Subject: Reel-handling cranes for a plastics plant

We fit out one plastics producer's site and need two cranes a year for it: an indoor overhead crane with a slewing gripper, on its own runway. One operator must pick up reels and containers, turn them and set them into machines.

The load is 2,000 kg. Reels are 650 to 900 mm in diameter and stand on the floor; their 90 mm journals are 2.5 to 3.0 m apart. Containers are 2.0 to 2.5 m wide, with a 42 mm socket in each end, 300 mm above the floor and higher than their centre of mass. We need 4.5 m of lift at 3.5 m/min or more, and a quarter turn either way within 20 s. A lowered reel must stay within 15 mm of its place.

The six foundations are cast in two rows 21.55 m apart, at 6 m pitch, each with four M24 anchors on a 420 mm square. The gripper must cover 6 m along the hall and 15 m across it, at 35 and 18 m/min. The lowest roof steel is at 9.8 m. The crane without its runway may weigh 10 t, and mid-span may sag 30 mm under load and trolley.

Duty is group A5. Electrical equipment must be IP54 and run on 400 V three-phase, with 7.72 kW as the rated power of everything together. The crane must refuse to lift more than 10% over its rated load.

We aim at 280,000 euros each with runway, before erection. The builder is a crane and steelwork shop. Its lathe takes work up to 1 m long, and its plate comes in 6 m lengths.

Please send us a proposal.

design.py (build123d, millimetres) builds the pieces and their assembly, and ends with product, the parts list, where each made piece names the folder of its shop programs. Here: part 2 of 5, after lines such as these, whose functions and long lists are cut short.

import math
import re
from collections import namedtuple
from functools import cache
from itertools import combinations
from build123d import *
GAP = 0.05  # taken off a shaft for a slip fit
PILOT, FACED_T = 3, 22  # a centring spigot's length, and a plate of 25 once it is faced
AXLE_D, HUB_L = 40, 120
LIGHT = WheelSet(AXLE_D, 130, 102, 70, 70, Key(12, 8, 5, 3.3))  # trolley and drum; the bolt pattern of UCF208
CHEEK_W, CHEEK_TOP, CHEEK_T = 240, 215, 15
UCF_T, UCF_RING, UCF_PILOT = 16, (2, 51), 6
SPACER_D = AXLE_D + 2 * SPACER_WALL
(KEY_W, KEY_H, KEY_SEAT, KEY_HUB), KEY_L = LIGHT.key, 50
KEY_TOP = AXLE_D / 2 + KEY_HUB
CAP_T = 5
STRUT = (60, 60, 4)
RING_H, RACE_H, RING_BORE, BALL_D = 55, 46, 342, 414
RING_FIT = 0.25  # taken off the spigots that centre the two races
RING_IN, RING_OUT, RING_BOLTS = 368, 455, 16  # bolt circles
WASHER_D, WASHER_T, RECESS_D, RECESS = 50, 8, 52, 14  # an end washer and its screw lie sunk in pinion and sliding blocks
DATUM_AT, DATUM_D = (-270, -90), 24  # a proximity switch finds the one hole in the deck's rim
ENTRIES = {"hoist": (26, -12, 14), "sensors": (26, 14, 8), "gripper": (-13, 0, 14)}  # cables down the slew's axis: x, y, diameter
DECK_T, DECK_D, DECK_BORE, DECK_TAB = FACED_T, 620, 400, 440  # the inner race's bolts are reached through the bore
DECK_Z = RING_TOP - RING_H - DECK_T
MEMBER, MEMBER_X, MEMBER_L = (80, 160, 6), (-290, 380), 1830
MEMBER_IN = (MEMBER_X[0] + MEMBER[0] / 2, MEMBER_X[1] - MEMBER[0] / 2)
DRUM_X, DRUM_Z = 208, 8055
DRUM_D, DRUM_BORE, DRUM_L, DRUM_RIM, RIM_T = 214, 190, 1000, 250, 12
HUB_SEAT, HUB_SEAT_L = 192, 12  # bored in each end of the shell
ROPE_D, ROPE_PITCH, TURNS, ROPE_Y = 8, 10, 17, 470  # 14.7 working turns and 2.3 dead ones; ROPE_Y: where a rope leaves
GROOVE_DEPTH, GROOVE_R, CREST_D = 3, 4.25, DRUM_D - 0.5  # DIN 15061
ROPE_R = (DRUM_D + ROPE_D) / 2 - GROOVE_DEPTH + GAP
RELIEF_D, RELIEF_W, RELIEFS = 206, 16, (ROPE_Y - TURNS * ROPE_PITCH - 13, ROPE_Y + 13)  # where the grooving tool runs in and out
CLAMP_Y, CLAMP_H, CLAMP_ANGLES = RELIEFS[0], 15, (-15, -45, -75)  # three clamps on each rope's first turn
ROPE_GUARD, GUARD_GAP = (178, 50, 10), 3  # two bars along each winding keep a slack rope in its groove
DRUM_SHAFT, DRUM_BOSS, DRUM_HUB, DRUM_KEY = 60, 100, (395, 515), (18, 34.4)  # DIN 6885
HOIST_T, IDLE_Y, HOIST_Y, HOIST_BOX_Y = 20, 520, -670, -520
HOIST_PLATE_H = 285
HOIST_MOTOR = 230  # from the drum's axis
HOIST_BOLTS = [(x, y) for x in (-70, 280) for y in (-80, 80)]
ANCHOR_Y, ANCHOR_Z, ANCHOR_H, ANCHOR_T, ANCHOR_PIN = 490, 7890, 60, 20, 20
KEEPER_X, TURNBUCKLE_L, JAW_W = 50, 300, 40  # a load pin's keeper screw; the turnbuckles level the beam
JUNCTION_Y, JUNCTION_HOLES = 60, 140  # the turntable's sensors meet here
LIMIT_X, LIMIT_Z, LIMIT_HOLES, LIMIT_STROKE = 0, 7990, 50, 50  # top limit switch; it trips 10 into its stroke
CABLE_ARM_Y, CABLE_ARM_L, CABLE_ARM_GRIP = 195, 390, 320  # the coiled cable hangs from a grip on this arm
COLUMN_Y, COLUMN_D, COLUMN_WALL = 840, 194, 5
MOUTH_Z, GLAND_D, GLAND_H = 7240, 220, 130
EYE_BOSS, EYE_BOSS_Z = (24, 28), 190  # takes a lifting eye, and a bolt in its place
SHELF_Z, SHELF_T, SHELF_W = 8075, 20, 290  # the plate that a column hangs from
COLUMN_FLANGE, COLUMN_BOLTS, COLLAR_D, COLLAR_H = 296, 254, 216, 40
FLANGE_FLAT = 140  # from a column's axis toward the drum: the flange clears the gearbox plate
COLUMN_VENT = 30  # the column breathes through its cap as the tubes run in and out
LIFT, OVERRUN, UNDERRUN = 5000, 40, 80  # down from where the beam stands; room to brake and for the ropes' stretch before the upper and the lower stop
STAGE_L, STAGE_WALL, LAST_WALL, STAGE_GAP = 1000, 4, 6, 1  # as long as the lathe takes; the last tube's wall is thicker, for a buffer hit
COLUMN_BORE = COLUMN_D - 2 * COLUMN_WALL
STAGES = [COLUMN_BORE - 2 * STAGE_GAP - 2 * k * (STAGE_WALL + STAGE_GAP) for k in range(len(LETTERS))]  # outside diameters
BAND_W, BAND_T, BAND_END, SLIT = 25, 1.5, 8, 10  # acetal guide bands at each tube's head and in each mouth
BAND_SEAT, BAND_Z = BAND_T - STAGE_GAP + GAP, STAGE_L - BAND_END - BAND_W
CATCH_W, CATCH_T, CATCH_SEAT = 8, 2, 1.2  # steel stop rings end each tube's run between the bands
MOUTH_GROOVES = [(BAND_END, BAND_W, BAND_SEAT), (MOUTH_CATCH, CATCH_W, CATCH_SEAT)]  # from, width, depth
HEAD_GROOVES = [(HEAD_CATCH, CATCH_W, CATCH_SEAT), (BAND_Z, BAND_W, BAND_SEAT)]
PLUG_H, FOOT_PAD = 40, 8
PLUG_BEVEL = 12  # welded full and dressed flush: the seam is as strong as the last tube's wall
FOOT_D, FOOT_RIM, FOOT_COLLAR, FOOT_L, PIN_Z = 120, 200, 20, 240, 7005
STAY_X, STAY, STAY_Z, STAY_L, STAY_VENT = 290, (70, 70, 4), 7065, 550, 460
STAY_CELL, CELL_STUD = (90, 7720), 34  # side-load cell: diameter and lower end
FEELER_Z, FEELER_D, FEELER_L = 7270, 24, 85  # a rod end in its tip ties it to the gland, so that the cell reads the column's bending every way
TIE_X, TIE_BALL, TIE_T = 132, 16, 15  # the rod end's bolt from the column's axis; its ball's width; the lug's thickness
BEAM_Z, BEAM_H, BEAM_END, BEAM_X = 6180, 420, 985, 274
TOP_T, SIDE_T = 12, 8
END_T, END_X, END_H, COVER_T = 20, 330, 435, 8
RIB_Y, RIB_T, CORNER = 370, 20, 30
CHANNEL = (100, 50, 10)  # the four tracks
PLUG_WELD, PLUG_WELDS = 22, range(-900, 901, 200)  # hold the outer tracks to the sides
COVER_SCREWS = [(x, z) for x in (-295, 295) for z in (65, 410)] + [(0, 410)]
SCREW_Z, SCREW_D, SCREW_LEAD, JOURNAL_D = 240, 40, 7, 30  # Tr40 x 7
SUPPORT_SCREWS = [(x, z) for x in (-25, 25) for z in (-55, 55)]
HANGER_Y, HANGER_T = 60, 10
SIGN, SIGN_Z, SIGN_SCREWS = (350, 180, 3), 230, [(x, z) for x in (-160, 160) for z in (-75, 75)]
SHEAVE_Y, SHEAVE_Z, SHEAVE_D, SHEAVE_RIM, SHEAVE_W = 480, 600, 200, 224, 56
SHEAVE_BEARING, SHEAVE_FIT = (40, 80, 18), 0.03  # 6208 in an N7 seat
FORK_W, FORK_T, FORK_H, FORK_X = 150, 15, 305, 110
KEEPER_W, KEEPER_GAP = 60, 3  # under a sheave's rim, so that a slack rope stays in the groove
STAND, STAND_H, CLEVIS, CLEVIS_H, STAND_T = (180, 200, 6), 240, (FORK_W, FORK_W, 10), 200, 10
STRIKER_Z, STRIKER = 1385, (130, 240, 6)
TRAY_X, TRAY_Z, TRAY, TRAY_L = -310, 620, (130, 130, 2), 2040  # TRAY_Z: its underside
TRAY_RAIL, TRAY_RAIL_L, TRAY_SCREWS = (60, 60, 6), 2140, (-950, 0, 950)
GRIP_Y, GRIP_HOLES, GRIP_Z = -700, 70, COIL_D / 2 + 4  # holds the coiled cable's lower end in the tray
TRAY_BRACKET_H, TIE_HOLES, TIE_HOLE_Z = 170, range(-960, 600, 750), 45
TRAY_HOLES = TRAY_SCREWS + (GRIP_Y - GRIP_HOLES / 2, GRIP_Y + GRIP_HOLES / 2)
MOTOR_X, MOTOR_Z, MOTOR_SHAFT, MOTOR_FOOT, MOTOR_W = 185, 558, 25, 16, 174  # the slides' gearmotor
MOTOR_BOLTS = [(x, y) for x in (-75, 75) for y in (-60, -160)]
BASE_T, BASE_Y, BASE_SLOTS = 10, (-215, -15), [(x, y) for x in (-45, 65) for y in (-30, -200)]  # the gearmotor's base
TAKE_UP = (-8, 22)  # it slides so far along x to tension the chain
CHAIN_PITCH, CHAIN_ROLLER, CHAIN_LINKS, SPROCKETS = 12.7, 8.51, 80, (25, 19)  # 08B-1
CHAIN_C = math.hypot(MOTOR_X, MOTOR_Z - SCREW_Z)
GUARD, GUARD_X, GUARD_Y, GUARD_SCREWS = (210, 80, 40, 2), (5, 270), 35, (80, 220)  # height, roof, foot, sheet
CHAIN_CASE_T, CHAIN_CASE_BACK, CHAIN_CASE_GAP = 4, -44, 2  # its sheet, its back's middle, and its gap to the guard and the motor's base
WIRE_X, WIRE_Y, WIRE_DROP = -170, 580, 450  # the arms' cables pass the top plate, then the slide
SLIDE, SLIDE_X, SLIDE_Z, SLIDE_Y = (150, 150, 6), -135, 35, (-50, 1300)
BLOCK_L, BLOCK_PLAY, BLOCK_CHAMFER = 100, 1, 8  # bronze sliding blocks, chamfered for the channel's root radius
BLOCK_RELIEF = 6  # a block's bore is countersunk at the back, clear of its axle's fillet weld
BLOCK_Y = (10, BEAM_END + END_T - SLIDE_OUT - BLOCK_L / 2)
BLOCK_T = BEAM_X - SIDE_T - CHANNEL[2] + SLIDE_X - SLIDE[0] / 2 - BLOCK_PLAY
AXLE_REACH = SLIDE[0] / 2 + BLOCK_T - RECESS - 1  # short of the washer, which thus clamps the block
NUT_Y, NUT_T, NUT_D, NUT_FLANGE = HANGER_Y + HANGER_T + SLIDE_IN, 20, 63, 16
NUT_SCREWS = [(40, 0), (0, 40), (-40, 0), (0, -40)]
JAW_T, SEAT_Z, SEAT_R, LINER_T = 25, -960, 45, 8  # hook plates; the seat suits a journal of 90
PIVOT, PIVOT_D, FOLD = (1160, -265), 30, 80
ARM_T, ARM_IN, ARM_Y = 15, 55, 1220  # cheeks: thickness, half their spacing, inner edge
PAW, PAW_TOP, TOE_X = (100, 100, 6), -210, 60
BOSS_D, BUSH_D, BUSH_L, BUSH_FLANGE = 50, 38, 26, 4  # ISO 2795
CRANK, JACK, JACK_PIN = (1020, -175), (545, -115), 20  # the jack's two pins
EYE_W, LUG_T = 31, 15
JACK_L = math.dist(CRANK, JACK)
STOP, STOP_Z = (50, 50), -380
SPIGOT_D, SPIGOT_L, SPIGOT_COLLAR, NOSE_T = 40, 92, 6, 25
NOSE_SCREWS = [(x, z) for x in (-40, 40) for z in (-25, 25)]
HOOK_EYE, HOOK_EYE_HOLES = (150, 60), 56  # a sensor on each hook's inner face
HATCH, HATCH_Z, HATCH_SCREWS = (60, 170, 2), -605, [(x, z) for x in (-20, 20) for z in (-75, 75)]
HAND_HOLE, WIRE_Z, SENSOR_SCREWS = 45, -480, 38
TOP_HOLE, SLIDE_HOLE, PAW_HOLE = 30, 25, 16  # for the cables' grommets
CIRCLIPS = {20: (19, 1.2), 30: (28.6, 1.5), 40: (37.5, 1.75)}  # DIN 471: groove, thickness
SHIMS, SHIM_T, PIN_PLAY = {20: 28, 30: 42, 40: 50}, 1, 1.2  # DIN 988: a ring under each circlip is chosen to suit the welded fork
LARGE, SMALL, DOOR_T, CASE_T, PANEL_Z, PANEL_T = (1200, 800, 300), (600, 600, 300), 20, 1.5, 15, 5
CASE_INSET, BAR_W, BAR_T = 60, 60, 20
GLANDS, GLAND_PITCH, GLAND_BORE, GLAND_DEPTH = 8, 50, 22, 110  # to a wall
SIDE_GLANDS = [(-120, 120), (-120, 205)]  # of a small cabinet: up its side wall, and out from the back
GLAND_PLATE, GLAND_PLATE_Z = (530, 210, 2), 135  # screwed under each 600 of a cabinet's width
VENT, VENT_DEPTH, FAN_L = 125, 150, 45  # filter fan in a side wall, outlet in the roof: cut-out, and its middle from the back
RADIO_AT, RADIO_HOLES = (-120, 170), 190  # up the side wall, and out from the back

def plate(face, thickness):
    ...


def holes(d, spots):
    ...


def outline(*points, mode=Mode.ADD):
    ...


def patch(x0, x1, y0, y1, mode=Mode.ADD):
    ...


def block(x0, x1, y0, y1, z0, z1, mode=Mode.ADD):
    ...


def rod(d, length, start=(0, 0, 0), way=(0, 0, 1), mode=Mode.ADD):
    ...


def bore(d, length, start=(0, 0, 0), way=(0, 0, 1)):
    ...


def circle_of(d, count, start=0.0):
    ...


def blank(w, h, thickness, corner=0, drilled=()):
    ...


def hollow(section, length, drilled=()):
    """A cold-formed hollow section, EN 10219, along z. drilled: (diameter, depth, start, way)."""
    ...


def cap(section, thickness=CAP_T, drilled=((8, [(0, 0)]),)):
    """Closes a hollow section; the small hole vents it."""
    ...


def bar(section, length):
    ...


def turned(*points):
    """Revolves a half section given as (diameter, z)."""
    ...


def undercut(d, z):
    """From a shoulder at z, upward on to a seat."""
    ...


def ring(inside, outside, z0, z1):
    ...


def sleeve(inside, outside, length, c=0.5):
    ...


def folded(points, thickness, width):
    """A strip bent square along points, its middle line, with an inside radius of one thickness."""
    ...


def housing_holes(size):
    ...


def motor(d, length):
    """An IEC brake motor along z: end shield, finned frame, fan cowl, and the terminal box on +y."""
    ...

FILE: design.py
def make_deck():
    """Its spigot centres the geared race; machined after welding."""
    with BuildPart() as deck:
        with BuildSketch():
            Circle(DECK_D / 2)
            patch(0, MEMBER_X[1] + 15, -DECK_TAB / 2, DECK_TAB / 2)
            holes(12, circle_of(RING_OUT, RING_BOLTS, 180 / RING_BOLTS))
            holes(DATUM_D, [DATUM_AT])
        extrude(amount=DECK_T, dir=(0, 0, 1))
        rod(BALL_D - RING_FIT, PILOT, (0, 0, DECK_T))
        bore(DECK_BORE, DECK_T + PILOT)
    return deck.part


def make_member():
    return hollow(MEMBER, MEMBER_L, [(6, MEMBER[2], (-MEMBER[0] / 2, 0, MEMBER_L / 2 + JUNCTION_Y + s * JUNCTION_HOLES / 2), (1, 0, 0)) for s in (-1, 1)])


def make_member_cap():
    return cap(MEMBER)


def make_cable_post():
    return hollow(STRUT, MEMBER[1])


def make_cable_arm():
    w, _, wall = TRAY_RAIL
    return hollow(TRAY_RAIL, CABLE_ARM_L, [(6, wall, (-w / 2, 0, CABLE_ARM_GRIP + s * GRIP_HOLES / 2), (1, 0, 0)) for s in (-1, 1)])


def hoist_plate():
    """Stands between the members; x from the drum's axis toward the motor, y up from it."""
    x0, x1, top = DRUM_X - MEMBER_IN[1], DRUM_X - MEMBER_IN[0], DECK_Z - DRUM_Z - 10
    low, waist = top - HOIST_PLATE_H + 45, top - MEMBER[1] + 20
    outline((x0, top), (x0, waist), (x0 + 20, low), (x1 - 120, low), (x1, waist), (x1, top))


def make_gearbox_plate():
    with BuildSketch() as face:
        hoist_plate()
        holes(17.5, HOIST_BOLTS)
    return plate(face, FACED_T)


def make_idle_plate():
    with BuildSketch() as face:
        hoist_plate()
        holes(LIGHT.pilot + 4, [(0, 0)])  # the bearing finds the drum's axis before it is bolted
        patch(-30, 30, -HOIST_PLATE_H, 0, Mode.SUBTRACT)  # the journal comes up through here
        holes(14, housing_holes(LIGHT))
        holes(6, [(DRUM_X - LIMIT_X + s * LIMIT_HOLES / 2, LIMIT_Z - DRUM_Z) for s in (-1, 1)])
    return plate(face, HOIST_T)


def make_column_shelf():
    """x as on the turntable, y outward from the column's axis."""
    (x0, x1), near, out = MEMBER_IN, -HOIST_Y + FACED_T + 3 - COLUMN_Y, MEMBER_L / 2 - COLUMN_Y
    with BuildSketch() as face:
        outline((x0, near), (x1, near), (x1, out), (170, near + SHELF_W + 10), (-170, near + SHELF_W + 10), (x0, out))
        holes(COLUMN_D + 10, [(0, 0)])
        holes(16, circle_of(COLUMN_BOLTS, 8, 22.5))
        holes(13.5, [(STAY_X, 0)])
    return plate(face, SHELF_T)


def make_anchor_lug():
    h = DECK_Z - MEMBER[1] - ANCHOR_Z
    with BuildSketch() as face:
        patch(-28, 28, -ANCHOR_H / 2, h)
        holes(16, [(0, 0)])
    return plate(face, ANCHOR_T)


def make_anchor_bar():
    with BuildSketch() as face:
        patch(MEMBER_X[0] - 30, MEMBER_X[1] + 30, -ANCHOR_H / 2, ANCHOR_H / 2)
        fillet(face.vertices(), 15)
        holes(17.5, [(x, 0) for x in MEMBER_X])
        holes(ANCHOR_PIN, [(-SHEAVE_D / 2, 0)])
        holes(8, [(s * KEEPER_X - SHEAVE_D / 2, 0) for s in (-1, 1)])
    return plate(face, ANCHOR_T)


def make_rope_guard():
    """x along the drum, y away from it."""
    length, w, thickness = ROPE_GUARD
    with BuildSketch() as face:
        patch(-length / 2, length / 2, 0, w)
    return plate(face, thickness)


def make_turnbuckle():
    """Its jaw hangs on the load pin, which runs along z; its eye, toward -y, takes the wedge socket."""
    with BuildPart() as piece:
        with BuildSketch():
            Circle(22)
            patch(-22, 22, -55, 0)
        extrude(amount=JAW_W / 2, both=True)
        block(-30, 30, -36, 30, -ANCHOR_T / 2 - 0.5, ANCHOR_T / 2 + 0.5, Mode.SUBTRACT)
        rod(19, TURNBUCKLE_L - 50, (0, -50, 0), (0, -1, 0))
        for start, length in ((75, 12), (89, 142), (233, 12)):  # its body between two lock nuts
            with BuildSketch(Plane.XZ.offset(start)):
                RegularPolygon(15, 6, major_radius=False)
            extrude(amount=length)
        rod(44, ANCHOR_T, (0, -TURNBUCKLE_L, -ANCHOR_T / 2))
        for y in (0, -TURNBUCKLE_L):
            bore(ANCHOR_PIN, JAW_W, (0, y, -JAW_W / 2))
    return piece.part


def make_wedge_socket():
    """A fork on its pin, which runs along z; the rope leaves toward -y."""
    with BuildPart() as socket:
        with BuildSketch():
            Circle(22)
            outline((-22, 0), (22, 0), (26, -60), (12, -150), (-12, -150), (-26, -60))
            holes(ANCHOR_PIN, [(0, 0)])
        extrude(amount=JAW_W / 2, both=True)
        block(-30, 30, -36, 30, -ANCHOR_T / 2 - 0.5, ANCHOR_T / 2 + 0.5, Mode.SUBTRACT)
        bore(ROPE_D + 1, 90, (0, -150, 0), (0, 1, 0))
    return socket.part


def make_load_pin():
    """Its keeper is screwed to the anchor bar, so that it always measures plumb."""
    foot = (JAW_W - ANCHOR_T) / 2
    with BuildPart() as piece:
        add(pin(ANCHOR_PIN, JAW_W))
        block(0, KEEPER_X + 14, -12, 12, -6, 0)
        block(KEEPER_X - 14, KEEPER_X + 14, -12, 12, 0, foot)
        bore(9, 6 + foot, (KEEPER_X, 0, -6))
    return piece.part


def make_socket_pin():
    return pin(ANCHOR_PIN, JAW_W)


CLAMP_WAYS = [Vector(1, 0, 0).rotate(Axis.Z, angle) for angle in CLAMP_ANGLES]


def make_drum_shell():
    r, inner = DRUM_D / 2, ROPE_Y - TURNS * ROPE_PITCH
    floor, end = r - GROOVE_DEPTH, DRUM_L / 2
    seat = [(HUB_SEAT, end), (HUB_SEAT, end - HUB_SEAT_L), (DRUM_BORE, end - HUB_SEAT_L)]
    reliefs = [(z - RELIEF_W / 2, z + RELIEF_W / 2) for z in sorted(s * middle for middle in RELIEFS for s in (-1, 1))]
    beside = [(DRUM_D, CREST_D), (CREST_D, DRUM_D)] * 2
    outside = [p for (a, b), (before, after) in zip(reliefs, beside) for p in ((before, a), (RELIEF_D, a), (RELIEF_D, b), (after, b))]
    with BuildPart() as shell:
        add(turned((DRUM_D, -end), *outside, (DRUM_D, end), *seat, *[(d, -z) for d, z in seat[::-1]]))
        for side in (-1, 1):
            with BuildSketch(Plane.XZ, mode=Mode.PRIVATE) as section:
                with BuildLine():
                    arc = ThreePointArc((floor + GROOVE_R, GROOVE_R), (floor, 0), (floor + GROOVE_R, -GROOVE_R))
                    Line(arc @ 1, arc @ 0)
                make_face()
            turn = Solid.sweep((Plane.XZ * section.sketch_local).face(), Wire([Edge.make_helix(ROPE_PITCH, ROPE_PITCH, floor, lefthand=side > 0)]), is_frenet=True)
            with Locations(*[(0, 0, min(side * ROPE_Y, side * inner) + k * ROPE_PITCH) for k in range(-1, TURNS + 1)]):
                add(turn, mode=Mode.SUBTRACT)
            for way in CLAMP_WAYS:
                bore(8, (DRUM_D - DRUM_BORE) / 2 + 2, way * r + (0, 0, side * CLAMP_Y), -way)
    return shell.part


def winding(side):
    path = Wire([Edge.make_helix(ROPE_PITCH, ROPE_PITCH, ROPE_R, lefthand=side > 0)])
    with BuildSketch(Plane(path @ 0, z_dir=path % 0)) as section:
        Circle(ROPE_D / 2)
    turn = Solid.sweep(section.sketch.face(), path, is_frenet=True)
    with BuildPart() as rope:
        with Locations(*[(0, 0, k * ROPE_PITCH) for k in range(TURNS)]):
            add(turn)
    return rope.part


def make_left_rope():
    return winding(1)


def make_right_rope():
    return winding(-1)


def make_rope_clamp():
    """A bridge: its heel stands on the drum, its toe toward +y on the first turn, and the screw between them draws it down."""
    reach = ROPE_Y - TURNS * ROPE_PITCH - CLAMP_Y
    with BuildPart() as clamp:
        block(-15, 15, -18, -10, 0, CLAMP_H)
        block(-15, 15, -18, reach + 6, ROPE_R + ROPE_D / 2 - DRUM_D / 2, CLAMP_H)
        bore(9, CLAMP_H)
    return clamp.part


def drum_hub(inside, middle):
    """z from the end of the shell; its boss reaches to inside."""
    return turned((DRUM_BOSS, inside), (DRUM_BOSS, -10), (HUB_SEAT - GAP - 2, -10), (HUB_SEAT - GAP, -9), (HUB_SEAT - GAP, 0), (DRUM_RIM, 0), (DRUM_RIM, RIM_T - 1), (DRUM_RIM - 2, RIM_T), *middle)


def make_drive_hub():
    inside, out = (z - DRUM_L / 2 for z in DRUM_HUB)
    with BuildPart() as hub:
        add(drum_hub(inside, [(DRUM_BOSS, RIM_T), (DRUM_BOSS, out), (DRUM_SHAFT + 2, out), (DRUM_SHAFT, out - 1), (DRUM_SHAFT, inside + 1), (DRUM_SHAFT + 2, inside)]))
        block(0, DRUM_KEY[1], -DRUM_KEY[0] / 2, DRUM_KEY[0] / 2, inside, out, Mode.SUBTRACT)
    return hub.part


def make_idle_hub():
    seat, d = IDLE_Y + HOIST_T + UCF_RING[0] - DRUM_L / 2, AXLE_D - GAP
    end, inside = seat + UCF_RING[1], -75  # the lathe holds it by the boss
    return drum_hub(inside, [(SPACER_D, RIM_T), (SPACER_D, seat), *undercut(d, seat), (d, end - 1), (d - 2, end), (0, end), (0, inside)])


def make_hoist_gearmotor():
    """Parallel-shaft gearbox; z along the drum from its back face, the motor lies beside the drum."""
    depth = HOIST_BOX_Y - HOIST_Y
    with BuildPart() as piece:
        with BuildSketch():
            with Locations((HOIST_MOTOR / 2 - 5, 0)):
                RectangleRounded(HOIST_MOTOR + 230, 240, 60)
        extrude(amount=depth)
        add(Plane((HOIST_MOTOR, 0, depth), x_dir=(0, -1, 0), z_dir=(0, 0, 1)) * motor(195, 490))
        bore(70.2, depth - 10, (0, 0, 10))
        for x, y in HOIST_BOLTS:
            bore(16, 30, (x, y, 0))
    return piece.part


def make_hoist_gearmotor_shaft():
    shoulder, end = (-z - HOIST_Y for z in DRUM_HUB[::-1])
    with BuildPart() as shaft:
        rod(70, shoulder - 10.1, (0, 0, 10.1))
        rod(DRUM_SHAFT, end - shoulder, (0, 0, shoulder))
        block(0, DRUM_KEY[1] - 0.3, -DRUM_KEY[0] / 2, DRUM_KEY[0] / 2, shoulder + 5, end - 5)  # its key
    return shaft.part


def make_top_limit_switch():
    """z out of the wall, y up."""
    with BuildPart() as switch:
        block(-34, 34, -40, 40, 0, 6)
        block(-18, 18, -60, 40, 0, 44)
        bore(8.2, 35 + LIMIT_STROKE, (0, -60, 26), (0, 1, 0))
        for s in (-1, 1):
            bore(6.6, 6, (s * LIMIT_HOLES / 2, 0, 0))
    return switch.part


def make_limit_weight():
    """Hangs in the switch, and just meets the beam's striker."""
    drop = LIMIT_Z - BEAM_Z - STRIKER_Z - STRIKER[2]
    with BuildPart() as weight:
        rod(8, drop - 25, (0, -25, 26), (0, -1, 0))
        rod(50, 70, (0, -drop, 26), (0, 1, 0))
    return weight.part


# ---------------------------------------------------------------- telescopic columns; z from the mouths
def grooved(d, grooves, side):
    """Upward along a tube's outside (side -1) or its bore (1)."""
    return [p for z, w, depth in grooves for p in ((d, z), (d + 2 * side * depth, z), (d + 2 * side * depth, z + w), (d, z + w))]


def guiding_bore(d):
    """Downward, from the lead-in for the next tube's band."""
    return [(d + 2, STAGE_L), (d, STAGE_L - 1), *grooved(d, MOUTH_GROOVES, 1)[::-1], (d, 0)]


def make_column_tube():
    return turned((COLUMN_D, 0), (COLUMN_D, STAGE_L), *guiding_bore(COLUMN_BORE))


def make_column_gland():
    """A sleeve that stiffens the tube's mouth."""
    inside = COLUMN_D + 0.1
    return turned((inside, 0), (GLAND_D - 6, 0), (GLAND_D, 3), (GLAND_D, 90), (GLAND_D - 14, 100), (GLAND_D - 14, GLAND_H), (inside, GLAND_H))


def make_gland_lug():
    """x from the column's axis."""
    with BuildSketch() as face:
        patch(0, TIE_X + 18, -20, 20)
        fillet(face.vertices().group_by(Axis.X)[-1], 10)
        holes(GLAND_D + 0.4, [(0, 0)])
        holes(12, [(TIE_X, 0)])
    return plate(face, TIE_T)


def make_eye_boss():
    return ring(12, EYE_BOSS[0], 0, EYE_BOSS[1])


def make_column_flange():
    with BuildSketch() as face:
        Circle(COLUMN_FLANGE / 2)
        patch(-COLUMN_FLANGE / 2, COLUMN_FLANGE / 2, -COLUMN_FLANGE, -FLANGE_FLAT, Mode.SUBTRACT)
        holes(COLUMN_D + 1.5, [(0, 0)])
        holes(17.5, circle_of(COLUMN_BOLTS, 8, 22.5))
    return plate(face, SHELF_T)


def make_column_collar():
    return ring(COLUMN_D + 0.1, COLLAR_D, 0, COLLAR_H)


def make_column_cap():
    grip, d = COLUMN_D - 0.8, COLUMN_D + 6
    return turned((COLUMN_VENT, 10), (d, 10), (d, -15), (grip + 2, -15), (grip, -12), (grip, 0), (COLUMN_BORE + 2, 0), (COLUMN_BORE + 2, 6), (COLUMN_VENT, 6))


def stage(k):
    d = STAGES[k]
    inside = d - 2 * (STAGE_WALL if d > STAGES[-1] else LAST_WALL)
    return turned((d - 2, 0), (d, 1), *grooved(d, HEAD_GROOVES, -1), (d, STAGE_L), *(guiding_bore(inside) if d > STAGES[-1] else [(inside, STAGE_L), (inside, 0)]))


def slit_ring(inside, thickness, width):
    """It is sprung into its groove, and the next tube keeps it there."""
    with BuildSketch() as face:
        Circle(inside / 2 + thickness)
        holes(inside, [(0, 0)])
        patch(-SLIT / 2, SLIT / 2, 0, inside, Mode.SUBTRACT)
    return plate(face, width)


def head_band(k):
    return slit_ring(STAGES[k] - 2 * BAND_SEAT, BAND_T, BAND_W)


def mouth_band(k):
    return slit_ring(STAGES[k] + 2 * GAP, BAND_T, BAND_W)


def head_ring(k):
    return slit_ring(STAGES[k] - 2 * CATCH_SEAT, CATCH_T, CATCH_W)


def mouth_ring(k):
    return slit_ring(STAGES[k] + 2 * (STAGE_GAP + CATCH_SEAT - CATCH_T), CATCH_T, CATCH_W)


def make_stage_a():
    return stage(0)


def make_stage_b():
    return stage(1)


def make_stage_c():
    return stage(2)


def make_stage_d():
    return stage(3)


def make_stage_e():
    return stage(4)


def make_stage_f():
    return stage(5)


def make_stage_g():
    return stage(6)


def make_stage_h():
    return stage(7)


def make_head_band_a():
    return head_band(0)


def make_head_band_b():
    return head_band(1)


def make_head_band_c():
    return head_band(2)


def make_head_band_d():
    return head_band(3)


def make_head_band_e():
    return head_band(4)


def make_head_band_f():
    return head_band(5)


def make_head_band_g():
    return head_band(6)


def make_head_band_h():
    return head_band(7)


def make_mouth_band_a():
    return mouth_band(0)


def make_mouth_band_b():
    return mouth_band(1)


def make_mouth_band_c():
    return mouth_band(2)


def make_mouth_band_d():
    return mouth_band(3)


def make_mouth_band_e():
    return mouth_band(4)


def make_mouth_band_f():
    return mouth_band(5)


def make_mouth_band_g():
    return mouth_band(6)


def make_mouth_band_h():
    return mouth_band(7)


def make_head_ring_a():
    return head_ring(0)


def make_head_ring_b():
    return head_ring(1)


def make_head_ring_c():
    return head_ring(2)


def make_head_ring_d():
    return head_ring(3)


def make_head_ring_e():
    return head_ring(4)


def make_head_ring_f():
    return head_ring(5)


def make_head_ring_g():
    return head_ring(6)


def make_head_ring_h():
    return head_ring(7)


def make_mouth_ring_a():
    return mouth_ring(0)


def make_mouth_ring_b():
    return mouth_ring(1)


def make_mouth_ring_c():
    return mouth_ring(2)


def make_mouth_ring_d():
    return mouth_ring(3)


def make_mouth_ring_e():
    return mouth_ring(4)


def make_mouth_ring_f():
    return mouth_ring(5)


def make_mouth_ring_g():
    return mouth_ring(6)


def make_mouth_ring_h():
    return mouth_ring(7)


def make_stage_plug():
    d = STAGES[-1] - 2 * LAST_WALL - 0.2
    return turned((30, 0), (d - 2 * PLUG_BEVEL, 0), (d, PLUG_BEVEL), (d, PLUG_H - 1), (d - 2, PLUG_H), (30, PLUG_H))


def make_column_foot():
    """Its collar carries the tubes that are not drawn out, and stops on the outer one."""
    with BuildPart() as foot:
        add(turned((33, 0), (STAGES[-1], 0), (STAGES[-1], -FOOT_PAD), (FOOT_RIM - 2, -FOOT_PAD), (FOOT_RIM, -FOOT_PAD - 1), (FOOT_RIM, 2 - FOOT_COLLAR), (FOOT_RIM - 4, -FOOT_COLLAR), (FOOT_D, -FOOT_COLLAR), (FOOT_D, 3 - FOOT_L), (FOOT_D - 6, -FOOT_L), (50, -FOOT_L), (50, -30), (33, -30)))
        bore(AXLE_D, FOOT_D + 2, (0, -FOOT_D / 2 - 1, PIN_Z - MOUTH_Z + OVERRUN), (0, 1, 0))
    return foot.part


def make_foot_pad():
    """A tube that lags lands on rubber."""
    return ring(STAGES[-1] + 1, FOOT_RIM - 2, 0, FOOT_PAD)


def clip_groove(d, grip):
    """DIN 471: its floor, and where it starts and ends."""
    floor, clip = CIRCLIPS[d]
    return floor, grip + PIN_PLAY, grip + PIN_PLAY + clip + 0.1


def grooved_shank(d, grip):
    (floor, start, stop), shank, end = clip_groove(d, grip), d - GAP, grip + 9
    return [(shank, 0), (shank, start), (floor, start), (floor, stop), (shank, stop), (shank, end - 1), (shank - 2, end), (0, end)]


def pin(d, grip):
    """A headed pin; z from under the head."""
    return turned((0, -6), (d + 8, -6), (d + 10, -5), (d + 10, 0), *grooved_shank(d, grip))


def circlip(d):
    groove, thickness = CIRCLIPS[d]
    with BuildSketch() as face:
        Circle(groove / 2 + 0.11 * d)  # of even width and without its lugs
        holes(groove, [(0, 0)])
        patch(-1, 1, 0, d, Mode.SUBTRACT)
    return plate(face, thickness)


def shim(d):
    return ring(d + 0.1, SHIMS[d], 0, SHIM_T)


def make_large_shim():
    return shim(AXLE_D)


def make_pivot_shim():
    return shim(PIVOT_D)


def make_small_shim():
    return shim(JACK_PIN)


def make_large_pin():
    return pin(AXLE_D, FORK_W)


def make_large_circlip():
    return circlip(AXLE_D)


def make_pivot_pin():
    return pin(PIVOT_D, 2 * (ARM_IN + ARM_T))


def make_pivot_circlip():
    return circlip(PIVOT_D)


def make_jack_pin():
    return pin(JACK_PIN, EYE_W + 2 * LUG_T)


def make_small_circlip():
    return circlip(JACK_PIN)


def make_side_load_cell():
    """Hangs from the shelf by a stud, and takes the stay on another; z from the shelf's underside."""
    d, low, stay = STAY_CELL[0], STAY_CELL[1] - SHELF_Z, STAY_Z + STAY_L + CHEEK_T - SHELF_Z
    return turned((0, CELL_STUD), (12, CELL_STUD), (12, 0), (60, 0), (60, -80), (d, -90), (d, low + 15), (d - 30, low), (24, low), (24, stay), (12, stay), (12, stay - 14), (0, stay - 14))


def make_stay():
    """A bolt shuts the hole that vents it while it is welded."""
    return hollow(STAY, STAY_L, [(8, STAY[2], (STAY[0] / 2, 0, STAY_VENT), (-1, 0, 0))])


def make_stay_head():
    return cap(STAY, CHEEK_T, [(12, [(0, 0)])])


def make_stay_cap():
    return cap(STAY)


def make_rod_end():
    """Its bolt runs along y, its shank toward -z."""
    with BuildPart() as piece:
        rod(32, 13, (0, -6.5, 0), (0, 1, 0))
        rod(18, TIE_BALL, (0, -TIE_BALL / 2, 0), (0, 1, 0))
        rod(12, 54, way=(0, 0, -1))
        bore(12 + GAP, TIE_BALL, (0, -TIE_BALL / 2, 0), (0, 1, 0))
    return piece.part


def make_stay_feeler():
    with BuildPart() as feeler:
        rod(FEELER_D, FEELER_L)
        bore(12, 30, (0, 0, FEELER_L), (0, 0, -1))
    return feeler.part


# ---------------------------------------------------------------- gripper beam
INSIDE_X, INSIDE_H = BEAM_X - SIDE_T, BEAM_H - TOP_T
SLIDE_TOP, SLIDE_LOW = SLIDE_Z + SLIDE[1] / 2, SLIDE_Z - SLIDE[1] / 2


def make_beam_top():
    with BuildSketch() as face:
        Rectangle(2 * BEAM_X, 2 * BEAM_END)
        with Locations((105, 0)):
            SlotOverall(180, 30, mode=Mode.SUBTRACT)  # the chain runs through
        holes(10, [(MOTOR_X + x, y) for x, y in BASE_SLOTS])
        holes(6, [(x, GUARD_Y + GUARD[2] / 2 + 4) for x in GUARD_SCREWS])
        holes(TOP_HOLE, [(s * x, s * y) for x, y in ((WIRE_X, WIRE_Y), (0, COLUMN_Y)) for s in (-1, 1)])
    return plate(face, TOP_T)


def make_beam_side():
    with BuildSketch() as face:
        patch(-BEAM_END, BEAM_END, 0, INSIDE_H)
        holes(6, [(x, SIGN_Z + z) for x, z in SIGN_SCREWS])
        holes(PLUG_WELD, [(x, CHANNEL[0] / 2) for x in PLUG_WELDS])
    return plate(face, SIDE_T)


def make_track():
    """Along z; its back on y = 0, its flanges toward +y."""
    w, h, wall = CHANNEL
    with BuildSketch() as face:
        patch(-w / 2, w / 2, 0, h)
        patch(wall - w / 2, w / 2 - wall, wall, h, Mode.SUBTRACT)
    return plate(face, 2 * BEAM_END)


def make_middle_web():
    return blank(2 * BEAM_END, CHANNEL[0], SIDE_T)


def make_hanger():
    """Carries the two inner tracks; the lead screw and its sprocket pass through it."""
    with BuildSketch() as face:
        outline((-INSIDE_X, INSIDE_H - 20), (-INSIDE_X + 20, INSIDE_H), (INSIDE_X - 20, INSIDE_H), (INSIDE_X, INSIDE_H - 20), (INSIDE_X, SLIDE_TOP + 20), (70, SLIDE_TOP + 20), (45, CHANNEL[0]), (-45, CHANNEL[0]), (-70, SLIDE_TOP + 20), (-INSIDE_X, SLIDE_TOP + 20))
        holes(124, [(0, SCREW_Z)])
    return plate(face, HANGER_T)


def make_stiffener():
    with BuildSketch() as face:
        patch(-INSIDE_X, INSIDE_X, -80, 0)
        chamfer(face.vertices().group_by(Axis.Y)[-1], 20)
    return plate(face, HANGER_T)


def make_end_flange():
    with BuildSketch() as face:
        patch(-END_X, END_X, 0, END_H)
        chamfer(face.vertices().group_by(Axis.Y)[0], CORNER)
        outline((-INSIDE_X + CHANNEL[2] - 1, -1), (-SIDE_T / 2 - CHANNEL[2] + 1, -1), (-SIDE_T / 2 - CHANNEL[2] + 1, SLIDE_TOP + 4), (64, SLIDE_TOP + 50), (64, SCREW_Z + 80), (-INSIDE_X + CHANNEL[2] + 40, SCREW_Z + 80), (-INSIDE_X + CHANNEL[2] - 1, SCREW_Z + 40), mode=Mode.SUBTRACT)
        holes(10, COVER_SCREWS)
    return plate(face, END_T)


def make_end_cover():
    with BuildSketch() as face:
        patch(-END_X + 5, END_X - 5, 5, END_H - 5)
        chamfer(face.vertices().group_by(Axis.Y)[0], CORNER)
        patch(SLIDE_X - SLIDE[0] / 2 - 4, SLIDE_X + SLIDE[0] / 2 + 4, 0, SLIDE_TOP + 4, Mode.SUBTRACT)
        holes(11, COVER_SCREWS + [(x, SCREW_Z + z) for x, z in SUPPORT_SCREWS])
    return plate(face, COVER_T)


def make_rib():
    with BuildSketch() as face:
        outline((BEAM_X, 15), (END_X - CORNER, 15), (END_X, 15 + CORNER), (END_X, END_H), (BEAM_X - 30, END_H), (BEAM_X - 30, BEAM_H), (BEAM_X, BEAM_H))
    return plate(face, RIB_T)


def make_load_sign():
    return blank(*SIGN, 8, [(6.6, SIGN_SCREWS)])


def make_sheave_cheek():
    with BuildSketch() as face:
        outline((-FORK_X, 0), (FORK_X, 0), (FORK_X, FORK_H - 80), (60, FORK_H), (-60, FORK_H), (-FORK_X, FORK_H - 80))
        holes(AXLE_D, [(0, SHEAVE_Z - BEAM_H)])
    return plate(face, FORK_T)


def make_rope_keeper():
    return blank(KEEPER_W, FORK_W - 2 * FORK_T, STAND_T)


def make_sheave_roof():
    return blank(120, FORK_W, STAND_T, 5)


def make_sheave():
    r, seat, w = SHEAVE_D / 2, ROPE_D / 2 + 0.25, SHEAVE_W / 2
    d, depth = SHEAVE_BEARING[1] - SHEAVE_FIT, SHEAVE_BEARING[2]
    low = (r - seat * math.sin(math.radians(22.5)), seat * math.cos(math.radians(22.5)))
    lip = low[1] + (SHEAVE_RIM / 2 - low[0]) * math.tan(math.radians(22.5))
    half = [low, (SHEAVE_RIM / 2, lip), (SHEAVE_RIM / 2, 15), (55, 15), (55, w), (d / 2 + 0.5, w), (d / 2, w - 0.5), (d / 2, w - depth), (d / 2 - 4, w - depth)]
    with BuildPart() as sheave:
        with BuildSketch(Plane.XZ):
            with BuildLine():
                Polyline(*half, *[(x, -z) for x, z in half[::-1]])
                ThreePointArc((low[0], -low[1]), (r - seat, 0), low)
            make_face()
        revolve(axis=Axis.Z)
    return sheave.part


def make_sheave_bearing_inner():
    return ring(SHEAVE_BEARING[0], 53, 0, SHEAVE_BEARING[2])


def make_sheave_bearing_outer():
    return ring(53.1, SHEAVE_BEARING[1], 0, SHEAVE_BEARING[2])


def make_sheave_spacer():
    return sleeve(AXLE_D + 0.5, SPACER_D, SHEAVE_W - 2 * SHEAVE_BEARING[2])

def make_striker_post():
    return hollow(STRUT, STRIKER_Z - BEAM_H - FORK_H - STAND_T)


def make_striker():
    return blank(*STRIKER, 10, [(8, [(0, 0)])])


def make_stand():
    return hollow(STAND, STAND_H)


def make_stand_cap():
    return cap(STAND, STAND_T, [(12, [(0, 0)])])


def make_clevis():
    return hollow(CLEVIS, CLEVIS_H, [(AXLE_D, FORK_W, (0, -FORK_W / 2, PIN_Z - BEAM_Z - BEAM_H - STAND_H - STAND_T), (0, 1, 0))])


def make_tray_arm():
    return hollow(STRUT, -TRAY_X + TRAY[0] / 2 + 1 - STAND[0] / 2)


def make_tray_bracket():
    """Closes a tray arm, and stands up beside the tray."""
    return blank(STRUT[0], TRAY_BRACKET_H, CAP_T, 8, [(8, [(0, s * (TRAY_BRACKET_H - STRUT[1]) / 2) for s in (-1, 1)])])


def make_tray_post():
    return hollow(STRUT, TRAY_Z - 2 * STRUT[1] - BEAM_H, [(8, STRUT[2], (STRUT[0] / 2, 0, 40), (-1, 0, 0))])


def make_tray_rail():
    return hollow(TRAY_RAIL, TRAY_RAIL_L, [(6, TRAY_RAIL[2], (0, TRAY_RAIL[1] / 2, TRAY_RAIL_L / 2 + y), (0, -1, 0)) for y in TRAY_HOLES])


def make_strut_cap():
    return cap(TRAY_RAIL)


def make_cable_grip():
    with BuildPart() as grip:
        add(screwed_box(36, 44, GRIP_Z + 16, GRIP_HOLES))
        bore(ENTRIES["gripper"][2] + 0.2, 44, (0, -22, GRIP_Z), (0, 1, 0))
    return grip.part


TRAY_LINE = [(s * (TRAY[0] - TRAY[2]) / 2, y) for s, y in ((-1, TRAY[1]), (-1, TRAY[2] / 2), (1, TRAY[2] / 2), (1, TRAY[1]))]
GUARD_LINE = [(GUARD[2] + 4, GUARD[3] / 2), (0, GUARD[3] / 2), (0, GUARD[0]), (-GUARD[1], GUARD[0])]
CHAIN_CASE_X = (GUARD_X[0] + CHAIN_CASE_T / 2, GUARD_X[1] - CHAIN_CASE_T / 2)
CHAIN_CASE_FRONT, CHAIN_CASE_H = [middle - GUARD[3] / 2 - CHAIN_CASE_GAP for middle in (GUARD_Y, GUARD[0])]
CHAIN_CASE_LINE = [(CHAIN_CASE_X[0], CHAIN_CASE_FRONT), *[(x, CHAIN_CASE_BACK) for x in CHAIN_CASE_X], (CHAIN_CASE_X[1], CHAIN_CASE_FRONT)]
SHAFT_SLOT_AT, SHAFT_SLOT = (MOTOR_X + sum(TAKE_UP) / 2, MOTOR_Z - BEAM_H), (TAKE_UP[1] - TAKE_UP[0], 48)
BASE_NOTCH = (MOTOR_X - MOTOR_W / 2 + TAKE_UP[0] - CHAIN_CASE_GAP, BASE_Y[1] + CHAIN_CASE_GAP, BASE_T + CHAIN_CASE_GAP)  # from x, up to y, height


def make_tray():
    with BuildPart() as tray:
        add(folded(TRAY_LINE, TRAY[2], TRAY_L))
        for y in TRAY_HOLES:
            bore(6.6, TRAY[2], (0, 0, TRAY_L / 2 + y), (0, 1, 0))
        for y in TIE_HOLES:
            bore(10, TRAY[2], (TRAY[0] / 2, TIE_HOLE_Z, TRAY_L / 2 + y), (-1, 0, 0))
    return tray.part


def make_chain_guard():
    with BuildPart() as guard:
        add(folded(GUARD_LINE, GUARD[3], GUARD_X[1] - GUARD_X[0]))
        for x in GUARD_SCREWS:
            bore(6.6, GUARD[3], (GUARD[2] / 2 + 4, 0, x - GUARD_X[0]), (0, 1, 0))
    return guard.part


def make_chain_case():
    """Stands round the chain's back and ends; the guard is its front and roof, and comes off away from the motor."""
    x, y, height = BASE_NOTCH
    with BuildPart() as case:
        add(folded(CHAIN_CASE_LINE, CHAIN_CASE_T, CHAIN_CASE_H))
        with BuildSketch(Plane.XZ.offset(-CHAIN_CASE_BACK)):
            with Locations(SHAFT_SLOT_AT):
                SlotCenterToCenter(*SHAFT_SLOT)
        extrude(amount=CHAIN_CASE_T, both=True, mode=Mode.SUBTRACT)
        block(x, BEAM_X, BASE_Y[0], y, 0, height, Mode.SUBTRACT)
    return case.part


def make_lead_screw():
    """Left-hand on one side of the sprocket's seat, right-hand on the other."""
    shoulder, end = BEAM_END - 10, BEAM_END + END_T - 2
    with BuildPart() as screw:
        add(turned((0, -end), (JOURNAL_D, -end), (JOURNAL_D, -shoulder), (SCREW_D, -shoulder), (SCREW_D, shoulder), (JOURNAL_D, shoulder), (JOURNAL_D, end), (0, end)))
        with BuildSketch(Plane((SCREW_D / 2 - KEY_SEAT, 0, 10), x_dir=(0, 0, 1), z_dir=(1, 0, 0))):
            SlotOverall(KEY_L, KEY_W)
        extrude(amount=KEY_H, mode=Mode.SUBTRACT)
    return screw.part


def make_lead_nut():
    with BuildPart() as nut:
        add(turned((SCREW_D, -NUT_FLANGE), (95, -NUT_FLANGE), (95, 0), (NUT_D, 0), (NUT_D, 57), (SCREW_D, 57)))
        for x, y in NUT_SCREWS:
            bore(8, NUT_FLANGE, (x, y, -NUT_FLANGE))
    return nut.part


def make_screw_support():
    with BuildPart() as housing:
        add(blank(80, 140, 20, 12, [(10, SUPPORT_SCREWS)]))
        rod(76, 29)
        bore(42.2, 30)
    return housing.part


def make_screw_support_ring():
    return ring(JOURNAL_D, 42, 3, END_T + 10)


def sprocket(teeth, shaft, hub, key):
    pitch = CHAIN_PITCH / 2 / math.sin(math.pi / teeth)
    with BuildPart() as piece:
        with BuildSketch():
            Circle(pitch + 2.5)
            with PolarLocations(pitch, teeth):
                Circle(CHAIN_ROLLER / 2 + 0.15, mode=Mode.SUBTRACT)
                outline((-1.5, -4), (3, -5.6), (3, 5.6), (-1.5, 4), mode=Mode.SUBTRACT)
        extrude(amount=3.6, both=True)
        rod(hub, 28)
        bore(shaft, 40, (0, 0, -5))
        block(0, key[1], -key[0] / 2, key[0] / 2, -5, 30, Mode.SUBTRACT)
        bore(6, hub / 2, (0, 0, 18), (0, 1, 0))  # for its set screw
    return piece.part


def make_screw_sprocket():
    return sprocket(SPROCKETS[0], SCREW_D, 70, (KEY_W, KEY_TOP))


def make_motor_sprocket():
    return sprocket(SPROCKETS[1], MOTOR_SHAFT, 55, (8, MOTOR_SHAFT / 2 + 3.3))


def chain_pins():
    """Clockwise from the top of the screw's sprocket, which is at the origin; the motor's is on +x."""
    (n1, n2), (r1, r2) = SPROCKETS, [CHAIN_PITCH / 2 / math.sin(math.pi / n) for n in SPROCKETS]
    a = math.asin((r1 - r2) / CHAIN_C)
    run, wrap = CHAIN_C * math.cos(a) / CHAIN_PITCH, n2 * (0.5 - a / math.pi)
    pins = []
    for s in range(CHAIN_LINKS):
        if s < run:
            pins.append(Vector(r1 * math.sin(a), r1 * math.cos(a)) + Vector(math.cos(a), -math.sin(a)) * s * CHAIN_PITCH)
        elif s < run + wrap:
            pins.append(Vector(CHAIN_C, 0) + Vector(0, r2).rotate(Axis.Z, -math.degrees(a) - (s - run) * 360 / n2))
        elif s < 2 * run + wrap:
            pins.append(Vector(CHAIN_C + r2 * math.sin(a), -r2 * math.cos(a)) - Vector(math.cos(a), math.sin(a)) * (s - run - wrap) * CHAIN_PITCH)
        else:
            pins.append(Vector(0, -r1).rotate(Axis.Z, math.degrees(a) - (s - 2 * run - wrap) * 360 / n1))
    return pins


def make_chain():
    """Its link plates are drawn as two bands."""
    pins = chain_pins()
    with BuildSketch() as plates:
        outline(*[(p.X, p.Y) for p in pins])
        offset(amount=5.9)
        add(offset(Face(Wire.make_polygon(pins)), -5.9, kind=Kind.INTERSECTION, mode=Mode.PRIVATE), mode=Mode.SUBTRACT)
    with BuildPart() as chain:
        for z in (-7, 3.9):
            extrude(plates.sketch.moved(Pos(0, 0, z)), 3.1, dir=(0, 0, 1))
        with Locations(*pins):
            Cylinder(CHAIN_ROLLER / 2, 7.8)
    return chain.part


def make_motor_base():
    with BuildSketch() as face:
        patch(-MOTOR_W / 2, MOTOR_W / 2, *BASE_Y)
        fillet(face.vertices(), 5)
        holes(8, MOTOR_BOLTS)
        with Locations(*[(x - sum(TAKE_UP) / 2, y) for x, y in BASE_SLOTS]):
            SlotCenterToCenter(TAKE_UP[1] - TAKE_UP[0], 11, mode=Mode.SUBTRACT)
    return plate(face, BASE_T)


def make_slide_gearmotor():
    """Foot-mounted helical gearmotor; the shaft points along +y at the origin."""
    low = BEAM_H + BASE_T - MOTOR_Z
    with BuildPart() as piece:
        block(-MOTOR_W / 2, MOTOR_W / 2, -175, -48, low, low + MOTOR_FOOT)
        block(-55, 55, -175, -48, low, 0)
        rod(124, 142, (0, -48, 0), (0, -1, 0))
        add(Plane((0, -190, 0), x_dir=(1, 0, 0), z_dir=(0, -1, 0)) * motor(138, 310))
        bore(30.2, 100, (0, -40, 0), (0, -1, 0))
        for x, y in MOTOR_BOLTS:
            bore(9, MOTOR_FOOT, (x, y, low))
    return piece.part


def make_slide_gearmotor_shaft():
    """z from the chain's middle toward the gearbox."""
    with BuildPart() as shaft:
        rod(MOTOR_SHAFT, 33, (0, 0, -5))
        rod(30, 111.9, (0, 0, 28))
        block(0, MOTOR_SHAFT / 2 + 3, -4, 4, -2, 26)  # its key
    return shaft.part


# ---------------------------------------------------------------- slides, hooks and folding paws
def make_slide():
    """Along z, with y up."""
    return hollow(SLIDE, SLIDE_Y[1] - SLIDE_Y[0], [(AXLE_D, SLIDE[0], (-SLIDE[0] / 2, CHANNEL[0] / 2 - SLIDE_Z, y - SLIDE_Y[0]), (1, 0, 0)) for y in BLOCK_Y] + [(SLIDE_HOLE, SLIDE[1], (SLIDE_X - WIRE_X, SLIDE[1] / 2, WIRE_DROP - SLIDE_Y[0]), (0, -1, 0))])


def make_slide_cap():
    return cap(SLIDE)


def make_slide_axle():
    d, end = AXLE_D - GAP, AXLE_REACH
    with BuildPart() as piece:
        add(turned((0, -end), (d - 2, -end), (d, 1 - end), (d, end - 1), (d - 2, end), (0, end)))
        for s in (-1, 1):
            bore(8, 19, (0, 0, s * end), (0, 0, -s))
    return piece.part


def make_sliding_block():
    height = CHANNEL[0] - 2 * CHANNEL[2] - BLOCK_PLAY
    with BuildSketch() as face:
        RectangleRounded(BLOCK_L, height, 6)
        holes(AXLE_D, [(0, 0)])
    with BuildPart() as piece:
        extrude(face.sketch, BLOCK_T, dir=(0, 0, 1))
        chamfer(piece.faces().sort_by(Axis.Z)[0].inner_wires()[0].edges(), BLOCK_RELIEF)
        for s in (-1, 1):
            with Locations(Pos(0, s * height / 2, BLOCK_T) * Rot(45, 0, 0)):
                Box(BLOCK_L, BLOCK_CHAMFER * math.sqrt(2), BLOCK_CHAMFER * math.sqrt(2), mode=Mode.SUBTRACT)
        bore(RECESS_D, RECESS, (0, 0, BLOCK_T - RECESS))
    return piece.part


def make_nut_bracket():
    """x and y from the screw's axis."""
    low = SLIDE_TOP - SCREW_Z
    with BuildSketch() as face:
        Circle(55)
        outline((SLIDE_X - 60, low), (SLIDE_X + 60, low), (34, -41), (-24, 48), (SLIDE_X - 60, low + 40))
        holes(NUT_D + 0.5, [(0, 0)])
        for x, y in NUT_SCREWS:
            holes(9, [(x, y)])
    return plate(face, NUT_T)


def hook(shank, inner):
    """A J that opens toward -x; x and y from the middle of its seat. inner: z of the face toward the load."""
    r = SEAT_R + LINER_T
    with BuildSketch() as face:
        outline((225, 130), (190, -40), (130, -110), (-55, -110), (-85, -40), (-85, 15), (-r - 10, 25), (-r, 0), (r, 0), (90, 120), *shank)
        holes(2 * r, [(0, 0)])
    with BuildPart() as piece:
        extrude(face.sketch, JAW_T, dir=(0, 0, 1))
        bore(8, 22, (0, 1 - r, JAW_T / 2), (0, -1, 0))  # for the liner's screw
        for s in (-1, 1):
            bore(6, 16, (HOOK_EYE[0], HOOK_EYE[1] + s * HOOK_EYE_HOLES / 2, inner), (0, 0, -1 if inner else 1))
    return piece.part


def make_right_hook():
    x0, x1, top = -SLIDE_X - SLIDE[0] / 2, -SLIDE_X + SLIDE[0] / 2, SLIDE_TOP - SEAT_Z
    return hook([(90, 500), (x0, 550), (x0, top), (x1, top)], 0)


def make_left_hook():
    x0, x1, top = SLIDE_X - SLIDE[0] / 2, SLIDE_X + SLIDE[0] / 2, SLIDE_TOP - SEAT_Z
    return hook([(90, 240), (60, 315), (x0, 560), (x0, top), (x1, top), (x1, 620), (195, 380)], JAW_T)


def make_hook_sensor():
    """With the paws folded, it slows and stops the slides at the reel's face."""
    with BuildPart() as sensor:
        add(screwed_box(30, 40, 16, HOOK_EYE_HOLES))
        bore(14, 2, (0, 0, 14))  # its window
    return sensor.part


def make_seat_liner():
    with BuildPart() as liner:
        with BuildSketch():
            Circle(SEAT_R + LINER_T)
            holes(2 * SEAT_R, [(0, 0)])
            patch(-2 * SEAT_R, 2 * SEAT_R, -10, 2 * SEAT_R, Mode.SUBTRACT)
        extrude(amount=JAW_T)
        with Locations(Plane((0, 1.5 - SEAT_R, JAW_T / 2), z_dir=(0, 1, 0)).location):
            CounterSinkHole(4.5, 11, LINER_T + 3, 90)
    return liner.part


def make_arm_cheek():
    """x outward and y up from the paw's pivot."""
    back, edge, top = SLIDE_Y[1] - PIVOT[0], ARM_Y - PIVOT[0], SLIDE_LOW - PIVOT[1]
    with BuildSketch() as face:
        Circle(55)
        outline((0, -55), (back, -55), (back, top), (edge, top), (edge, 55), (0, 55))
        holes(PIVOT_D, [(0, 0)])
    return plate(face, ARM_T)


def make_paw_stop():
    return bar(STOP, SLIDE_Y[1] - PIVOT[0] - PAW[1] / 2)


def make_jack_lug():
    top = SLIDE_LOW - JACK[1]
    with BuildSketch() as face:
        outline((-60, top), (-35, -85), (35, -85), (35, top))
        with Locations((0, -85)):
            Circle(35)
        holes(JACK_PIN, [(0, 0)])
    return plate(face, LUG_T)


def make_jack():
    """Worm screw jack; its rod points along +y from the rear eye, its motor along -x."""
    with BuildPart() as jack:
        rod(50, EYE_W - 1, (0.5 - EYE_W / 2, 0, 0), (1, 0, 0))
        block(0.5 - EYE_W / 2, EYE_W / 2 - 0.5, 0, 55, -25, 25)
        with BuildSketch(Plane.YZ):
            with Locations((110, -25)):
                RectangleRounded(115, 135, 20)
        extrude(amount=42, both=True)
        rod(70, 50, (0, 160, 0), (0, 1, 0))
        rod(56, JACK_L - 220, (0, 160, 0), (0, 1, 0))
        add(Plane((-42, 115, -52), x_dir=(0, 0, 1), z_dir=(-1, 0, 0)) * motor(128, 235))
        bore(JACK_PIN, EYE_W, (-EYE_W / 2, 0, 0), (1, 0, 0))
        bore(30.2, JACK_L, (0, 165, 0), (0, 1, 0))
    return jack.part


def make_jack_rod():
    with BuildPart() as piece:
        rod(30, JACK_L - 185, (0, 170, 0), (0, 1, 0))
        rod(46, EYE_W - 1, (0.5 - EYE_W / 2, JACK_L, 0), (1, 0, 0))
        bore(JACK_PIN, EYE_W, (-EYE_W / 2, JACK_L, 0), (1, 0, 0))
    return piece.part


PAW_LOW = SEAT_Z + PAW[1] / 2  # the paw's leg stands on its foot
TOE_FROM = SLIDE_X - PAW[0] / 2


def make_paw_leg():
    w, _, wall = PAW
    hatch = [(d, wall, (-w / 2, y, HATCH_Z + z - PAW_LOW), (1, 0, 0)) for d, y, z in [(5, y, z) for y, z in HATCH_SCREWS] + [(HAND_HOLE, 0, 0)]]
    return hollow(PAW, PAW_TOP - PAW_LOW, [(BOSS_D, w, (-w / 2, 0, PIVOT[1] - PAW_LOW), (1, 0, 0)), (PAW_HOLE, wall, (w / 2, 0, WIRE_Z - PAW_LOW), (-1, 0, 0))] + hatch)


def make_paw_foot():
    """Along z from its outer end, with y up."""
    w, _, wall = PAW
    spigot, leg = -TOE_FROM - CAP_T, w / 2 - CAP_T
    top = [(6 if s else 12, wall, (0, w / 2, spigot + s * SENSOR_SCREWS), (0, -1, 0)) for s in (-1, 0, 1)]
    nose = [(8, wall, (-w / 2, y, spigot + z), (1, 0, 0)) for z, y in NOSE_SCREWS]
    return hollow(PAW, TOE_X - TOE_FROM - 2 * CAP_T, [(SPIGOT_D, w, (-w / 2, 0, spigot), (1, 0, 0)), (HAND_HOLE, w, (0, -w / 2, leg), (0, 1, 0))] + top + nose)


def make_paw_cap():
    return cap(PAW)


def make_heel_cap():
    return cap(PAW, drilled=[(HAND_HOLE, [(0, 0)])])


def make_nose_plate():
    with BuildSketch() as face:
        patch(-TOE_X + CAP_T, TOE_X - CAP_T, -PAW[1] / 2 + 5, 90)
        fillet(face.vertices(), 10)
        holes(SPIGOT_D, [(0, 0)])
        holes(9, NOSE_SCREWS)
    return plate(face, NOSE_T)


def make_spigot():
    """z from its collar toward the circlip."""
    return turned((0, -SPIGOT_L), (SPIGOT_D - 8, -SPIGOT_L), (SPIGOT_D, 6 - SPIGOT_L), (SPIGOT_D, -SPIGOT_COLLAR), (54, -SPIGOT_COLLAR), (54, 0), *grooved_shank(SPIGOT_D, NOSE_T + PAW[1]))


def make_pivot_boss():
    return sleeve(BUSH_D, BOSS_D - 0.2, PAW[0])


def make_pivot_bush():
    return turned((PIVOT_D, -BUSH_L), (BUSH_D, -BUSH_L), (BUSH_D, 0), (46, 0), (46, BUSH_FLANGE), (PIVOT_D, BUSH_FLANGE))


def make_crank():
    """x outward and y up from the rod's pin."""
    face_x, top = PIVOT[0] - PAW[1] / 2 - CRANK[0], PAW_TOP - CRANK[1]
    with BuildSketch() as face:
        Circle(30)
        outline((-19, -23), (face_x, top - 85), (face_x, top), (17, 24))
        holes(JACK_PIN, [(0, 0)])
    return plate(face, LUG_T)


def grommet(hole, wall):
    """z out of the wall."""
    return turned((hole - 6, 2), (hole + 6, 2), (hole + 6, 0), (hole, 0), (hole, -wall), (hole + 1.5, -wall), (hole - 2, -wall - 3), (hole - 6, -wall - 3))


def make_top_grommet():
    return grommet(TOP_HOLE, TOP_T)


def make_slide_grommet():
    return grommet(SLIDE_HOLE, SLIDE[2])


def make_paw_grommet():
    return grommet(PAW_HOLE, PAW[2])


def make_hatch():
    return blank(*HATCH, 5, [(5.5, HATCH_SCREWS)])


def make_seat_sensor():
    """Two eyes that look inward over the nose plate: they slow and stop the slides at the reel's face."""
    with BuildPart() as sensor:
        add(blank(2 * SENSOR_SCREWS + 16, 70, 6, 5, [(6.6, [(s * SENSOR_SCREWS, 0) for s in (-1, 1)])]))
        block(-28, 28, -42, 42, 0, 40)
        for y, height in ((-24, 105), (24, 130)):
            rod(30, height, (0, y, 0))
            bore(14, 3, (0, y - 15, height - 12), (0, 1, 0))
    return sensor.part


# ---------------------------------------------------------------- cabinets and sensors; z out of the back wall, y up
def case_screws(case):
    return [(x * (case[0] / 2 - CASE_INSET), y * (case[1] / 2 - CASE_INSET)) for x in (-1, 1) for y in (-1, 1)]


def gland_spot(case, k):
    """The glands of the large cabinet are in its end walls, those of the small ones underneath and in one side."""
    w, h, _ = case
    if case == LARGE:
        side = -1 if k < GLANDS else 1
        return (side * w / 2, GLAND_PITCH * (2 - k % GLANDS // 4) - h / 2, 60 + GLAND_PITCH * (k % 4)), (side, 0, 0)
    if k >= GLANDS:
        return (w / 2, *SIDE_GLANDS[k - GLANDS]), (1, 0, 0)
    return (GLAND_PITCH * (k - (GLANDS - 1) / 2), -h / 2, GLAND_DEPTH), (0, -1, 0)


def vents(case):
    """Where the fan and the outlet sit, with z out of the wall."""
    return Plane((-case[0] / 2, 0, VENT_DEPTH), x_dir=(0, 0, 1), z_dir=(-1, 0, 0)).location, Plane((case[0] / 4, case[1] / 2, VENT_DEPTH), x_dir=(1, 0, 0), z_dir=(0, 1, 0)).location


@cache
def gland_plate():
    """Comes screwed to the enclosure."""
    w, h, thickness = GLAND_PLATE
    with BuildPart() as piece:
        add(blank(w, h, thickness, 8))
        with BuildSketch(Plane.XY.offset(thickness)):
            with GridLocations((w - 30) / 5, h - 30, 6, 2):
                Circle(5)
            with GridLocations(w - 30, 0, 2, 1):
                Circle(5)
        extrude(amount=3)
    return piece.part


def cabinet(case):
    w, h, depth = case
    with BuildPart() as box:
        block(-w / 2, w / 2, -h / 2, h / 2, 0, depth - DOOR_T)
        block(CASE_T - w / 2, w / 2 - CASE_T, CASE_T - h / 2, h / 2 - CASE_T, CASE_T, depth - DOOR_T - CASE_T, Mode.SUBTRACT)
        block(20 - w / 2, w / 2 - 20, 20 - h / 2, h / 2 - 20, CASE_T, depth, Mode.SUBTRACT)
        for x, y in case_screws(case):
            rod(26, PANEL_Z, (x, y, 0))
            bore(11, PANEL_Z, (x, y, 0))
        for x in range((SMALL[0] - w) // 2, w // 2, SMALL[0]):
            add(Plane((x, -h / 2, GLAND_PLATE_Z), x_dir=(1, 0, 0), z_dir=(0, -1, 0)) * gland_plate())
        for k in range(GLANDS + (GLANDS if case == LARGE else len(SIDE_GLANDS))):
            spot, way = gland_spot(case, k)
            rod(GLAND_BORE + 10, 25, spot, way)
            bore(GLAND_BORE, 30, Vector(spot) - Vector(way) * 3, way)
        with Locations(*vents(case)):
            Box(VENT, VENT, 4 * CASE_T, mode=Mode.SUBTRACT)
        if case == LARGE:
            for s in (-1, 1):
                spot = (w / 2, RADIO_AT[0] + s * RADIO_HOLES / 2, RADIO_AT[1])
                rod(12, 10, spot, (-1, 0, 0))  # rivet nuts
                bore(6, 10, spot, (-1, 0, 0))
    return box.part


def door(w, h):
    """Its hinges and gasket come with the enclosure and are not drawn."""
    with BuildPart() as piece:
        block(2 - w / 2, w / 2 - 2, 2 - h / 2, h / 2 - 2, 0, DOOR_T)
        block(4 - w / 2, w / 2 - 4, 4 - h / 2, h / 2 - 4, 0, DOOR_T - 2, Mode.SUBTRACT)
        with BuildSketch(Plane.XY.offset(DOOR_T)):
            with Locations((40 - w / 2, 0)):
                SlotOverall(50, 28, rotation=90)  # the lock
        extrude(amount=6)
    return piece.part


def make_large_cabinet():
    return cabinet(LARGE)


def make_large_door():
    return door(LARGE[0] / 2, LARGE[1])


def make_small_cabinet():
    return cabinet(SMALL)


def make_small_door():
    return door(*SMALL[:2])
